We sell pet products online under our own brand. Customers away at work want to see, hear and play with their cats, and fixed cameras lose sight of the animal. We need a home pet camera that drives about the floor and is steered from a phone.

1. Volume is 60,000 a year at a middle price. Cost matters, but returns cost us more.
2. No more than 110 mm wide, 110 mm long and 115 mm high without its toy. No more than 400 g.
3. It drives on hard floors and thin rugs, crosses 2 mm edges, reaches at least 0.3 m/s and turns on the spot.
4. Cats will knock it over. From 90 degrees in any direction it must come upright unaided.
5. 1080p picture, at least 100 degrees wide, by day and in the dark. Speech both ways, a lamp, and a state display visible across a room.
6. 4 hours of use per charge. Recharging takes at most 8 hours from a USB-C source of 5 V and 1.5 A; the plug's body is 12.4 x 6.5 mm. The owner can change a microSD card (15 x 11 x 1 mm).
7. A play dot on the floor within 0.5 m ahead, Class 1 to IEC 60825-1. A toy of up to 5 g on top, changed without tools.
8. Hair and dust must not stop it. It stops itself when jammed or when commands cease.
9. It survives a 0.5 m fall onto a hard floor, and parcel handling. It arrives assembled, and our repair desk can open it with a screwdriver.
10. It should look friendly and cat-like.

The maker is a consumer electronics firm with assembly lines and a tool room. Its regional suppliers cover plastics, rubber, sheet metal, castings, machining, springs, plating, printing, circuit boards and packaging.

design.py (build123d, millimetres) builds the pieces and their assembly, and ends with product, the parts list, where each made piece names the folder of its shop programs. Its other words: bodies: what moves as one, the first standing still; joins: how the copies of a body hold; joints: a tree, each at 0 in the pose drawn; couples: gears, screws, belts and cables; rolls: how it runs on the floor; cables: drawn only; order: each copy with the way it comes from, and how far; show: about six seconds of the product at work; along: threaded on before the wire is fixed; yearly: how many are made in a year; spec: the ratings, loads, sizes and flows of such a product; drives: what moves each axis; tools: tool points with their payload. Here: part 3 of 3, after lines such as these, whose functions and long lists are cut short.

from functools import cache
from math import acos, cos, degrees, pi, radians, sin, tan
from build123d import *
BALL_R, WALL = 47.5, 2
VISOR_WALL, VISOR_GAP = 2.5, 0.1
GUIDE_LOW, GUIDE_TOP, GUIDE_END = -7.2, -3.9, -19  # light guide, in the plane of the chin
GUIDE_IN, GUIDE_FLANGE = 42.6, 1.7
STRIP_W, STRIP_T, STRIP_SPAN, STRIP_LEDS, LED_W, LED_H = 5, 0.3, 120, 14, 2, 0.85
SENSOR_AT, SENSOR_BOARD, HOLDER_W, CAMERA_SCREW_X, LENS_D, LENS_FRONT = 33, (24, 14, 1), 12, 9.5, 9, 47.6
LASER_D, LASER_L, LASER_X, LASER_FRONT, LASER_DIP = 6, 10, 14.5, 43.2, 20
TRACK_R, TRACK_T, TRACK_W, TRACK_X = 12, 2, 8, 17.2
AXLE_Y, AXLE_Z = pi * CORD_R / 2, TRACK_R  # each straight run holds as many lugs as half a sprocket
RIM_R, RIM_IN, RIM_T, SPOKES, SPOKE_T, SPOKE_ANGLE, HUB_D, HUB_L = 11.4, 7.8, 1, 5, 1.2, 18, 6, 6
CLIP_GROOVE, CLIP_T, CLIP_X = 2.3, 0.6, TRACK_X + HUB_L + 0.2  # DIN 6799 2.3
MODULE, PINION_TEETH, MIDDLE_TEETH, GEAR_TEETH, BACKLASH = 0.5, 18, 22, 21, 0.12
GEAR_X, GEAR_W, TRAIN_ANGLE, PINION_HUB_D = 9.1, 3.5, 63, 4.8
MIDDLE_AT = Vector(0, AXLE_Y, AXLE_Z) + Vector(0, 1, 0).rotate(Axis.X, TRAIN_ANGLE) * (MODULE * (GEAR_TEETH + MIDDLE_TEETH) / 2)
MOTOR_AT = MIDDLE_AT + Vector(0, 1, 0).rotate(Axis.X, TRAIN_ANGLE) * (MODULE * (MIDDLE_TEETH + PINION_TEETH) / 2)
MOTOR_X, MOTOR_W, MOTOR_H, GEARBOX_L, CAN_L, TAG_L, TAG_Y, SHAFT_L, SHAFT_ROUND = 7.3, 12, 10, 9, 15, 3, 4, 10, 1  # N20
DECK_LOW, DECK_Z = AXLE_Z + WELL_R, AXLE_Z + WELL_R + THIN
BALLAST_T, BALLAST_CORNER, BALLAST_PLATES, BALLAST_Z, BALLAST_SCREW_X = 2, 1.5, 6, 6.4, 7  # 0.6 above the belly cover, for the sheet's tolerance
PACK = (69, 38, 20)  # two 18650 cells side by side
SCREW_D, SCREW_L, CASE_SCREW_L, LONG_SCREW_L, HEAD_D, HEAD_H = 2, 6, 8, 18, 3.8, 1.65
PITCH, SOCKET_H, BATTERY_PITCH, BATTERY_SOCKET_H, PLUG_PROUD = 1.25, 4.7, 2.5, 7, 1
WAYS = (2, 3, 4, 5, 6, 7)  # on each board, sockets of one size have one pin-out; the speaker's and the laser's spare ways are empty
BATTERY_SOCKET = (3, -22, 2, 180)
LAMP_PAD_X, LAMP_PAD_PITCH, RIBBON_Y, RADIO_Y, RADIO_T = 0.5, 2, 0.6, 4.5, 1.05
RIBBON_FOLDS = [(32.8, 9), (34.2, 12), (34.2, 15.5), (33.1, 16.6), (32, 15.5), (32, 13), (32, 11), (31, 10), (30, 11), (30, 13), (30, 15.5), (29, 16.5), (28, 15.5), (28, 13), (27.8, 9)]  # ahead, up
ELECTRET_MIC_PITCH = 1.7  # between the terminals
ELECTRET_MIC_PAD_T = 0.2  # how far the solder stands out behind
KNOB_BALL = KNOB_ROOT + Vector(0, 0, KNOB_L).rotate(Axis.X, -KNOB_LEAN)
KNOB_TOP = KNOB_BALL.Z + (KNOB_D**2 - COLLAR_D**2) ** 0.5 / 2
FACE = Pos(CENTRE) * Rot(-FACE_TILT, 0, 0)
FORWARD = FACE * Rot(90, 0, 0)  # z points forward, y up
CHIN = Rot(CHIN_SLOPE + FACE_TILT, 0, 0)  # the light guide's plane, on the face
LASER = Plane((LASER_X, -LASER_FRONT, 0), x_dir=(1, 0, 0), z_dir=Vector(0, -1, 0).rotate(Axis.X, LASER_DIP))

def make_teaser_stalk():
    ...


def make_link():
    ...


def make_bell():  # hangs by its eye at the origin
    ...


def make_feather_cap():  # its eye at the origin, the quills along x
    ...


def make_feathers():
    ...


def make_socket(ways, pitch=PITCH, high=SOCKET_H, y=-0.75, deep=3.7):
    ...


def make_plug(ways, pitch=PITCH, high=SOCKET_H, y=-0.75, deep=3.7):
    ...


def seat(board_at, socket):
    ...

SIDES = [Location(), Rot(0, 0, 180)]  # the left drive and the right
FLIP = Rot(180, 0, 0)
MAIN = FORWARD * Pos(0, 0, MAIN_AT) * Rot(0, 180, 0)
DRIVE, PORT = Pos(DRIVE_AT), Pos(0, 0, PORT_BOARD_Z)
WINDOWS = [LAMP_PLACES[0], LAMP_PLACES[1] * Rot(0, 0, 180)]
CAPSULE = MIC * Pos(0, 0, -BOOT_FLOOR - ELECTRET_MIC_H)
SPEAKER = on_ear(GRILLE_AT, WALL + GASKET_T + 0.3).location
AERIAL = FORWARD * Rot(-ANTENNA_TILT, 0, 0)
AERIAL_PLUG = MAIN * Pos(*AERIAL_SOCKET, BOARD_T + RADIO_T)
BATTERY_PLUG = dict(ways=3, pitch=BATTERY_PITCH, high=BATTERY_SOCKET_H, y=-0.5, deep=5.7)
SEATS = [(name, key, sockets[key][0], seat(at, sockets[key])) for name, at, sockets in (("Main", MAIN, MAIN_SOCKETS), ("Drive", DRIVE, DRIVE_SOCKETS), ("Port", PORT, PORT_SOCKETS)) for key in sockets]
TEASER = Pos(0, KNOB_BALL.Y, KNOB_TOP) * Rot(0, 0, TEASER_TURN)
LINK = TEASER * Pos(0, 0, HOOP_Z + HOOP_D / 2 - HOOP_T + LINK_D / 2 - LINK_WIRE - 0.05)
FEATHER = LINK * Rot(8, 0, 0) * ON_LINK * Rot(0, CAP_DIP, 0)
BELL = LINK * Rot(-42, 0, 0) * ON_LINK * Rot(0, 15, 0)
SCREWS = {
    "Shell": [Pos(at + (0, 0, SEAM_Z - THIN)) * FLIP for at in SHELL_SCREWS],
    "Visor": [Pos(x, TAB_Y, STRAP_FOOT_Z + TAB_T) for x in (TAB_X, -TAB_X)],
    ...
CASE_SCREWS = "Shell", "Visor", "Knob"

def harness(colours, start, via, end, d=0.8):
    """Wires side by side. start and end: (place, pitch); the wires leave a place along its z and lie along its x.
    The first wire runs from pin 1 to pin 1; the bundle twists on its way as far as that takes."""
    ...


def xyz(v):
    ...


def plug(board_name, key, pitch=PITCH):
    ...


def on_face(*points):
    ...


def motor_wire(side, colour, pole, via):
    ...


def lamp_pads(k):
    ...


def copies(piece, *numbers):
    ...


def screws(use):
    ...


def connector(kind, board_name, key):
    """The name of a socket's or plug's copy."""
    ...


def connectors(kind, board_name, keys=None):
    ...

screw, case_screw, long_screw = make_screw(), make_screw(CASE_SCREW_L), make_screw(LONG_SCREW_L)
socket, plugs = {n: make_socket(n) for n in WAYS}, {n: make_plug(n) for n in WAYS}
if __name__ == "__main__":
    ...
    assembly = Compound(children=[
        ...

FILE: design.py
        *[at * plugs[3] for _, _, ways, at in SEATS if ways == 3],  # Plug 3-way
        *[at * plugs[4] for _, _, ways, at in SEATS if ways == 4],  # Plug 4-way
        *[at * plugs[5] for _, _, ways, at in SEATS if ways == 5],  # Plug 5-way
        *[at * plugs[6] for _, _, ways, at in SEATS if ways == 6],  # Plug 6-way
        *[at * plugs[7] for _, _, ways, at in SEATS if ways == 7],  # Plug 7-way
        seat(DRIVE, BATTERY_SOCKET) * make_socket(**BATTERY_PLUG),  # Battery socket-1
        seat(DRIVE, BATTERY_SOCKET) * make_plug(**BATTERY_PLUG),  # Battery plug-1
        TEASER * make_teaser_stalk(),  # Teaser stalk-1
        LINK * Rot(0, 90, 0) * make_link(),  # Jump ring-1
        BELL * make_bell(),  # Bell-1
        FEATHER * make_feather_cap(),  # Feather cap-1
        FEATHER * make_feathers(),  # Feathers-1
        *[at * case_screw for at in SCREWS["Shell"]],  # Shell screw
        *[at * case_screw for at in SCREWS["Visor"]],  # Visor screw
        *[at * case_screw for at in SCREWS["Knob"]],  # Knob screw
        *[at * screw for at in SCREWS["Chassis"]],  # Chassis screw
        *[at * screw for at in SCREWS["Belly"]],  # Belly screw
        *[at * screw for at in SCREWS["Motor clamp"]],  # Motor clamp screw
        *[at * screw for at in SCREWS["Battery clamp"]],  # Battery clamp screw
        *[at * screw for at in SCREWS["Drive board"]],  # Drive board screw
        *[at * screw for at in SCREWS["Port board"]],  # Port board screw
        *[at * screw for at in SCREWS["Camera"]],  # Camera screw
        *[at * screw for at in SCREWS["Bracket"]],  # Bracket screw
        *[at * screw for at in SCREWS["Main board"]],  # Main board screw
        *[side * Pos(BALLAST_SCREW_X, 0, BALLAST_Z) * FLIP * long_screw for side in SIDES],  # Ballast screw
    ])


# ---------------------------------------------------------------- product
def made(name, material, finish, **more):
    return {name: {"folder": name.lower().replace(" ", "_"), "material": material, "finish": finish, **more}}


def bought(name, what, material, finish, grams, **more):
    return {name: {"bought": what, "material": material, "finish": finish, "grams": grams, **more}}


def put(names, way=None, travel=30, **more):
    names = [names] if isinstance(names, str) else names
    return {"put": names, **({"from": xyz(way), "travel": travel} if way else {}), **more}


def axis_joint(name, at, **more):
    return {"name": name, "type": "hinge", "on": "frame", "moves": name, "at": xyz(at), "axis": [1, 0, 0], **more}


WHITE, BLACK = "#f4f4f4 plastic", "#0c0c0e plastic"
GEARMOTOR = "micro metal gear motor N20, medium power, 6 V, 50:1, 420 rpm, 0.67 A at stall"
CAMERA = "camera module 1080p, MIPI, M8 lens 118 degrees, infrared-cut switch, 3.3 V 0.2 W"
MICROPHONE, LOUDSPEAKER = "electret microphone capsule 4 x 1.5, solder pads, -42 dB", "small loudspeaker 20 x 4, 8 ohm, 0.5 W"
TUFT = "cat teaser head: guinea fowl feather tuft with cap, bell and clasp ring"
UP, DOWN, LEFT, RIGHT = Vector(0, 0, 1), Vector(0, 0, -1), Vector(1, 0, 0), Vector(-1, 0, 0)
FRONT = Plane(FORWARD).z_dir
RED_BLACK, THREE, SIX = ["red", "black"], ["red", "yellow", "black"], ["red", "orange", "yellow", "green", "blue", "black"]
TRAINS = [("left", 1, 1), ("right", 2, -1)]  # name, copy, and 1 where the axle is the rear one

product = {
    "name": "Self-righting pet camera robot on tracks",
    "yearly": 60000,
    "pieces": {
        **made("Upper shell", "ABS", WHITE), **made("Lower shell", "ABS", WHITE), **made("Belly cover", "ABS", WHITE),
        **made("Chassis", "ABS", "dark grey plastic"), **made("Motor clamp", "galvanised steel DX51D", "zinc steel"),
        **made("Battery clamp", "ABS", "dark grey plastic"), **made("Camera bracket", "ABS", "dark grey plastic"),
        **made("Visor", "PC", BLACK), **made("Camera panel", "PC", "#141418 plastic"),
        **made("Lens ring", "ABS", "#2a2a2e plastic"), **made("Lamp window", "PC", "clear"), **made("Reflector", "PC", "#e4e6e8 plastic", set=True),
        **made("Light guide", "PC", "#35b8f0 plastic"),
        **made("Knob", "TPU", WHITE), **made("Port flap", "silicone", WHITE), **made("Power key", "silicone", "light grey plastic"),
        **made("Microphone boot", "silicone", "black rubber"), **made("Teaser stalk", "PP", WHITE),
        **made("Light seal", "foam", "black rubber"), **made("Speaker gasket", "foam", "black rubber"), **made("Battery pad", "foam", "black rubber"),
        **made("Motor pad", "rubber CR", "black rubber"), **made("Track", "rubber CR", "black rubber"), **made("Sprocket", "acetal (POM)", "#202022 plastic"), **made("Idler wheel", "acetal (POM)", "#202022 plastic"),
        **made("Pinion", "acetal (POM)", "white plastic"), **made("Middle gear", "PA6", "#e6dfc8 plastic"), **made("Axle gear", "acetal (POM)", "white plastic"),
        **made("Axle", "free-cutting steel 11SMnPb30", "nickel"), **made("Gear pin", "cold-heading steel C10C", "nickel"), **made("Ballast plate", "steel DC01", "zinc steel"),
        **made("Main board", "FR4", "green"), **made("Drive board", "FR4", "green"), **made("Port board", "FR4", "green"), **made("Lamp board", "FR4", "white"),
        **bought("Gearmotor", GEARMOTOR, "steel", "zinc steel", 8.5), **bought("Gearmotor shaft", GEARMOTOR, "steel", "steel", 1.5),
        **bought("Bush", "flanged sintered bush 3 x 6 x 4, flange 9 x 1.5", "sintered bronze SINT-A50, oil-soaked", "bronze, brass-coloured", 0.91),
        **bought("Battery", "lithium-ion battery pack, two 18650 cells in parallel, 3.7 V 5.2 Ah, with protection board and thermistor", "steel cells in a PVC sleeve", "#2f6fd0 plastic", 95),
        **bought("Camera", CAMERA, "plastic", "black plastic", 3.8), **bought("Camera lens", CAMERA, "glass", "#1c2a66 plastic", 0.2),
        **bought("Laser", "laser diode module 650 nm 0.2 mW, at most 0.3 mW with any one fault in its driver, 6 x 10, 3.3 V 20 mA", "brass", "brass", 1.2),
        **bought("Microphone", MICROPHONE, "aluminium", "aluminium", 0.03), **bought("Microphone cloth", MICROPHONE, "polyester cloth", "black", 0.0003),
        **bought("Microphone back", MICROPHONE, "glass epoxy board", "green", 0.015), **bought("Microphone terminals", MICROPHONE, "tinned copper", "tin", 0.002),
        **bought("Speaker", LOUDSPEAKER, "zinc steel", "zinc steel", 2.4), **bought("Speaker cone", LOUDSPEAKER, "paper or polyester film", "black", 0.08, flexible=True),
        **bought("Speaker rim", LOUDSPEAKER, "grey board", "grey", 0.04), **bought("Speaker terminals", LOUDSPEAKER, "epoxy board with solder pads", "green", 0.01),
        **bought("Antenna", "self-adhesive flexible antenna 2.4 GHz, 25 x 6, with a lead of 0.8", "polyimide", "black plastic", 0.2),
        **bought("Antenna plug", "U.FL plug, crimped on the antenna's lead", "brass", "brass", 0.03),
        **bought("Colour LED strip", f"flexible strip of {STRIP_LEDS} addressable RGB LEDs, 5 wide, clear adhesive between the LEDs, 3.7 V 0.5 W", "polyimide", "white plastic", 0.6, flexible=True),
        **bought("Feather cap", TUFT, "PP", "black plastic", 0.05), **bought("Feathers", TUFT, "feather", "#4b4440 plastic", 0.1),
        **bought("Bell", TUFT, "steel", "chrome", 0.07), **bought("Jump ring", TUFT, "stainless steel 304", "chrome", 0.03),
        **{name: entry for n in WAYS for kind in ("Socket", "Plug") for name, entry in bought(f"{kind} {n}-way", f"Molex PicoBlade 1.25 {kind.lower()}, {n} ways, keyed, 1 A", "PA6", "#efe8d4 plastic", 0.03 * n).items()},
        **bought("Battery socket", "JST XH 2.5 socket, 3 ways, keyed, 3 A", "PA6", "#efe8d4 plastic", 0.35), **bought("Battery plug", "JST XH 2.5 plug, 3 ways, keyed, 3 A", "PA6", "#efe8d4 plastic", 0.25),
        "E-clip": {"bought": f"DIN6799 {CLIP_GROOVE}"},
        **{f"{use} screw": {"bought": f"TAPPING {SCREW_D}x{CASE_SCREW_L if use in CASE_SCREWS else SCREW_L}"} for use in SCREWS},
        "Ballast screw": {"bought": f"TAPPING {SCREW_D}x{LONG_SCREW_L}"},
    },
    "bodies": {
        "frame": ["Lower shell-1"],
        **{f"{side} track": [f"Axle-{n}", f"Axle gear-{n}", f"Sprocket-{n}", *copies("E-clip", n, n + 2)] for side, n, _ in TRAINS},
        **{f"{side} idler": [f"Idler wheel-{n}"] for side, n, _ in TRAINS},
        **{f"{side} middle gear": [f"Middle gear-{n}"] for side, n, _ in TRAINS},
        **{f"{side} motor": [f"Gearmotor shaft-{n}", f"Pinion-{n}"] for side, n, _ in TRAINS},
    },
    # A dab of silicone secures the antenna's plug. The other plugs hold by their friction locks, and the reflectors' ultrasonic weld has no ridge drawn
    "joins": [
        *[[f"Bush-{n}", "Chassis-1", "press"] for n in (1, 2, 3, 4)],
        *[join for n in (1, 2) for join in (
            [f"Gear pin-{n}", "Chassis-1", "press"], [f"Axle gear-{n}", f"Axle-{n}", "press"], [f"Sprocket-{n}", f"Axle-{n}", "press"], [f"Pinion-{n}", f"Gearmotor shaft-{n}", "press"],
            [f"Motor pad-{n}", f"Motor clamp-{n}", "glue"], [f"Reflector-{n}", "Visor-1", "weld"], [f"Lamp window-{n}", f"Reflector-{n}", "glue"], [f"Reflector-{n}", f"Lamp board-{n}", "stake"])],
        ["Camera panel-1", "Visor-1", "glue"], ["Camera lens-1", "Camera-1", "glue"], ["Laser-1", "Camera bracket-1", "glue"], ["Light guide-1", "Visor-1", "glue"], ["Colour LED strip-1", "Light guide-1", "glue"],
        ["Microphone boot-1", "Visor-1", "press"], ["Microphone-1", "Microphone boot-1", "press"],
        ["Speaker gasket-1", "Upper shell-1", "glue"], ["Speaker rim-1", "Speaker gasket-1", "glue"], ["Antenna-1", "Visor-1", "glue"], ["Antenna plug-1", "Main board-1", "glue"], ["Battery pad-1", "Battery-1", "glue"],
        ["Upper shell-1", "Camera bracket-1", "snap"], ["Teaser stalk-1", "Knob-1", "snap"],
        ["Jump ring-1", "Teaser stalk-1", "linked"],
        *[[connector("Socket", name, key), f"{name} board-1", "solder"] for name, key, _, _ in SEATS],
        *[[connector("Plug", name, key), connector("Socket", name, key), "press"] for name, key, _, _ in SEATS],
        ["Battery socket-1", "Drive board-1", "solder"], ["Battery plug-1", "Battery socket-1", "press"],
    ],
    "joints": [joint for side, _, s in TRAINS for joint in (
        axis_joint(f"{side} track", (0, s * AXLE_Y, AXLE_Z)),
        axis_joint(f"{side} idler", (s * (TRACK_X + HUB_L / 2), -s * AXLE_Y, AXLE_Z)),
        axis_joint(f"{side} middle gear", (s * (GEAR_X + GEAR_W / 2), s * MIDDLE_AT.Y, MIDDLE_AT.Z)),
        axis_joint(f"{side} motor", (s * MOTOR_X, s * MOTOR_AT.Y, MOTOR_AT.Z)))],
    "couples": [couple for side, n, _ in TRAINS for couple in (
        {"follows": f"{side} middle gear", "drive": f"{side} track", "ratio": -GEAR_TEETH / MIDDLE_TEETH, "between": [f"Middle gear-{n}", f"Axle gear-{n}"]},
        {"follows": f"{side} motor", "drive": f"{side} middle gear", "ratio": -MIDDLE_TEETH / PINION_TEETH, "between": [f"Pinion-{n}", f"Middle gear-{n}"]},
        {"follows": f"{side} idler", "drive": f"{side} track", "between": [f"Idler wheel-{n}", f"Sprocket-{n}"], "belt": f"Track-{n}"})],
    # The gearmotor gives 0.012 N m lasting, and 0.029 at the bridge's limit of 0.39 A; times 21/18, less a tenth.
    # Turning on the spot takes 0.011 a track; the tracks slip on the floor at about 0.015.
    # 1980 degrees a second are 0.38 m/s at the track's pitch line, with up to 0.004 N m; free, the axle makes 2160.
    "drives": [{"joint": f"{side} track", "by": [f"Gearmotor-{n}", f"Gearmotor shaft-{n}"], "rated": 0.0126, "peak": 0.03, "speed": 1980} for side, n, _ in TRAINS],
    "rolls": {"along": [0, -1, 0], "wheels": [wheel for side, n, _ in TRAINS for wheel in ([f"{side} track", f"Sprocket-{n}"], [f"{side} idler", f"Idler wheel-{n}"])]},
    "tools": [{"on": "Knob-1", "at": [0, KNOB_BALL.Y, KNOB_TOP], "payload_kg": 0.005}],

    # Rails: USB-C 5 V 1.5 A -> fuse 2 A -> inlet lead, two wires a pole -> charger with a power path on the drive board -> system rail 3.7 V.
    #   Plugged in, it feeds the camera and charges with the 0.9 A that are left (switched off 1.7 A); it watches the thermistor, and has a timer.
    #   Battery 3.7 V -> JST XH 3 A -> fuse 3 A -> charger -> system rail: 2.6 A at 3.3 V with both motors at their limit and all else on.
    #   System -> step-up 6 V 0.8 A -> dual H-bridge DRV8848 -> left and right motor, two wires each, limited to 0.39 A each.
    #   System -> 3.3 V 20 mA -> controller, which reads the power key (inlet lead), the charger and both motors' currents. It stops the bridges
    #     at a stall and on the cable, and feeds the colour strip its data, which also shows the charge.
    #   System -> switch of its own, on with the step-up and off in standby -> colour strip 0.15 A.
    #   System -> load switch -> by the link to the main board 0.7 A: 3.3 V, 1.8 V and 0.9 V for the processor.
    #   Main board -> camera (ribbon) and its infrared-cut coil (H-bridge DRV8837, pulses of 3.3 V 0.11 A), card socket (card lead),
    #     lamps 3.7 V, up to 0.1 A each, laser 3.3 V 0.02 A, microphone (2.8 V of its own), speaker 0.5 W, antenna.
    #   There is no stop button: the power key, or commands that cease, end all motion.
    #   The speaker's lead lets the upper shell lie beside the robot; the ribbon's folds let the main board stand 30 off its posts.
    "cables": [
        *harness(THREE, (Pos(-31, -7.5, DECK_Z + PACK[2]) * Rot(0, 0, 90), BATTERY_PITCH), [(-32, -7, 55), (-32, -4.5, 66), (-26, 3, 71.5)], (seat(DRIVE, BATTERY_SOCKET) * Pos(0, BATTERY_PLUG["y"], BATTERY_SOCKET_H + PLUG_PROUD), BATTERY_PITCH), 1.3),
        *motor_wire("left", "red", 1, [(-19.2, 30.5, 39), (-20, 27.5, 51), (-19, 25.5, 62), (-16.5, 21.2, 66.3)]),
        *motor_wire("left", "black", -1, [(-19.2, 22.8, 39), (-20.8, 25.5, 51), (-20, 25.5, 62), (-17.7, 21.2, 66.3)]),
        *motor_wire("right", "red", 1, [(19.2, -27.5, 35), (19.3, -22.8, 35.8), (19.3, -19.7, 40), (19, -14.5, 50), (20.5, -13, 61.5), (24.5, -5, 67.5)]),
        *motor_wire("right", "black", -1, [(18, -22, 36.5), (18, -21, 42), (18, -14.5, 50), (19, -13, 61), (22.5, -4.5, 67.5)]),
        *harness(["red", "red", "black", "black", "yellow"], plug("Port", "inlet"), [(-8, 27.5, 60), (-5, 22.5, 66)], plug("Drive", "inlet")),
        *harness(SIX, plug("Main", "link"), [(12, -8, 63), (12.5, 3, 67.5), (13, 13, 67)], plug("Drive", "link")),
        *harness(["black", "blue", "green", "black", "red", "orange", "yellow"], plug("Main", "card"), [(-8, -8, 64), (-1, 4, 70), (6, 18, 69.5), (7, 24.5, 61)], plug("Port", "card")),
        *harness(THREE, (FACE * CHIN * Rot(0, 0, 4 - STRIP_SPAN / 2) * Pos(0, STRIP_T + 0.4 - GUIDE_IN, GUIDE_TOP) * Rot(-25, 0, 0), 1.5),
                 [(-32, -21.5, 36), (-30.5, -20, 43), (-30.5, -15.5, 51), (-26, -12.5, 62), (-18, -9, 68)], plug("Drive", "strip")),
        *[wire for k, (side, _, s) in enumerate(TRAINS) for wire in harness(THREE, lamp_pads(k), on_face((s * 32, -24, 2), (s * 32, -16.5, 5), (s * 27.5, -13.5, 7)), plug("Main", f"{side} lamp"))],
        *harness(RED_BLACK, (FACE * LASER.location * Pos(0, 0, -LASER_L) * Rot(0, 180, 0), 2), on_face((19, -30, 5), (25, -28.5, 14), (27, -23, 23), (20, -13.5, 24)), plug("Main", "laser", 2 * PITCH), 0.6),
        *harness(RED_BLACK, (CAPSULE * Pos(0, 0, -ELECTRET_MIC_PAD_T) * FLIP, ELECTRET_MIC_PITCH), on_face((-5, -35.8, -13), (-17, -35, -12), (-22, -31.5, -3), (-23.5, -29, 13), (-25, -24, 24), (-18, -14, 24)), plug("Main", "microphone"), 0.6),
        *harness(RED_BLACK, (SPEAKER * Pos(0, -6.15, -3.3) * FLIP, 2), [(19, -3, 70.5), (19, 9, 73.5), (13, 17, 75), (4, 11, 78), (-8, 14, 77), (-19, 17, 73), (-21, 8, 76), (-11, 2, 78), (-3, -3, 75)], plug("Main", "speaker"), 0.6),
        *harness(["grey"], (AERIAL * Rot(0, -15, 0) * Pos(0, -1, BALL_R - VISOR_WALL - 0.75) * Rot(0, -100, 0), 0),
                 on_face((-17, -37.7, 15.8), (-23, -33.5, 15.5), (-28.5, -28, 15.5), (-29.5, -20, 15), (-21, -14, 13), (-14, -21, 9)), (AERIAL_PLUG * Pos(3, 0, 1.85) * Rot(0, 90, 0), 0)),
        *harness(["orange"], (FORWARD * Pos(0, 5.5, SENSOR_AT - 1.6) * Rot(-90, 0, 0), 0),
                 on_face(*[(0, -a, h) for a, h in RIBBON_FOLDS]), (MAIN * Pos(0, RIBBON_Y + 4.4, -1) * Rot(-90, 0, 0), 0), 0.2),
    ],
    "order": [
        *[{"group": f"{side} motor", "steps": [put([f"Gearmotor-{n}", f"Gearmotor shaft-{n}"]), put(f"Pinion-{n}", LEFT * s, 12)]} for side, n, s in TRAINS],
        {"group": "running gear", "steps": [
            put("Chassis-1"),
            put(copies("Middle gear", 1, 2), DOWN),
            *[step for _, n, s in TRAINS for step in (
                put(f"Gear pin-{n}", LEFT * s, 25),
                put(f"Bush-{2 * n - 1}", LEFT * s, 20),  # it guides the axle, and backs the gear while the axle is pressed in
                put(f"Axle gear-{n}", Vector(0, -s, 0).rotate(Axis.X, s * TRAIN_ANGLE), 20),
                put(f"Axle-{n}", RIGHT * s, 60),
                put(f"Bush-{6 - 2 * n}", RIGHT * s, 20))],
            *[put([f"Sprocket-{n}", f"Idler wheel-{n}"], LEFT * s, 20) for _, n, s in TRAINS],
            *[put(f"E-clip-{n}", path=[[0, 0, 4.2], [-s * 20, 0, 0]]) for _, n, s in TRAINS],
            *[put(f"E-clip-{n + 2}", path=[[0, 0, -4.2], [s * 20, 0, 0]]) for _, n, s in TRAINS],
            put(copies("Track", 1, 2), in_place="opened"),  # endless: stretched over the wheels' flanges
            *[put(f"Ballast plate-{n}", DOWN) for n in range(BALLAST_PLATES, 0, -1)],
            put(copies("Ballast screw", 1, 2), DOWN), put("Belly cover-1", DOWN), put(screws("Belly"), DOWN),
            *[put(f"@{side} motor", UP) for side, _, _ in TRAINS],
            put(copies("Motor pad", 1, 2), UP), put(copies("Motor clamp", 1, 2), UP), put(screws("Motor clamp"), UP)]},
        *[{"group": f"{name} board", "steps": [put(f"{name} board-1"), put(connectors("Socket", name) + ["Battery socket-1"] * (name == "Drive"), way, 10)]} for name, way in (("Main", -FRONT), ("Drive", UP), ("Port", UP))],
        *[{"group": f"{side} lamp", "steps": [put(f"Reflector-{n}"), put(f"Lamp board-{n}", -Plane(WINDOWS[n - 1]).z_dir, 10), put(f"Lamp window-{n}", Plane(WINDOWS[n - 1]).z_dir, 10)]} for side, n, _ in TRAINS],
        {"group": "microphone", "steps": [put("Microphone boot-1"), put([f"Microphone{part}-1" for part in ("", " cloth", " back", " terminals")], -FRONT, 10)]},
        {"group": "camera", "steps": [
            put("Camera bracket-1"), put(["Camera-1", "Camera lens-1"], -FRONT), put(screws("Camera"), -FRONT),
            put("Laser-1", Plane(FACE * LASER.location).z_dir, 15), put("Light seal-1", FRONT, 10)]},
        {"group": "light bar", "steps": [put("Light guide-1"), put("Colour LED strip-1", Plane(FACE * CHIN).y_dir)]},
        {"group": "face", "steps": [
            put("Visor-1"),
            *[put(f"@{side} lamp", -Plane(WINDOWS[n - 1]).z_dir, 12) for side, n, _ in TRAINS],  # from behind: the window's gate mark lies in the hole's flare
            put("Camera panel-1", FRONT, 10), put("Lens ring-1", -FRONT), put("@microphone", -FRONT), put("Antenna-1", -FRONT),
            put("@light bar", -Plane(FACE * CHIN).z_dir),
            put("@camera", -FRONT, 50), put(screws("Bracket"), -FRONT),
            put("@Main board", -FRONT, 30), put(screws("Main board"), -FRONT),  # the ribbon is plugged in and locked before the board goes home
            put([*connectors("Plug", "Main", ["left lamp", "right lamp", "laser", "microphone"]), "Antenna plug-1"], -FRONT, 10)]},
        {"group": "crown", "steps": [
            put("Upper shell-1"), put("Knob-1", UP, 15), put(screws("Knob"), DOWN), put("Speaker gasket-1", -Plane(SPEAKER).z_dir, 15),
            put([f"Speaker{part}-1" for part in ("", " cone", " rim", " terminals")], -Plane(SPEAKER).z_dir, 15)]},
        {"group": "teaser", "steps": [
            put("Teaser stalk-1"), put(["Feather cap-1", "Feathers-1", "Bell-1"], UP), put("Jump ring-1", in_place="opened")]},
        put("Lower shell-1"), put("@running gear", UP, 50), put(screws("Chassis"), UP),
        put("Port flap-1", UP), put("@Port board", UP), put(screws("Port board"), UP), put("Power key-1", UP),
        put("Battery-1", UP), put("Battery pad-1", UP), put("Battery clamp-1", UP), put(screws("Battery clamp"), UP),
        put("@face", path=[[0, 0, 4], [0, -30, 40]]), put(screws("Visor"), UP),
        put(connectors("Plug", "Main", ["link", "card"]), -FRONT, 8),
        put("@Drive board", UP), put(screws("Drive board"), UP),
        put(connectors("Plug", "Port") + connectors("Plug", "Drive"), UP), put("Battery plug-1", UP), put(connectors("Plug", "Main", ["speaker"]), -FRONT, 8),
        put("@crown", UP, 50), put(screws("Shell"), DOWN, 45), put("@teaser", UP, 10),
    ],
    "show": [
        {"light": True, "seconds": 0.5},
        {"move": {"roll": 200}, "seconds": 2},
        {"move": {"roll": -80}, "seconds": 2},
        {"move": {"roll": 0}, "seconds": 1.5},
    ],
    "spec": {"size": [95, None, None], "grams": 325, "volts": 3.7, "watts": 3.5, "run_hours": 4},
}
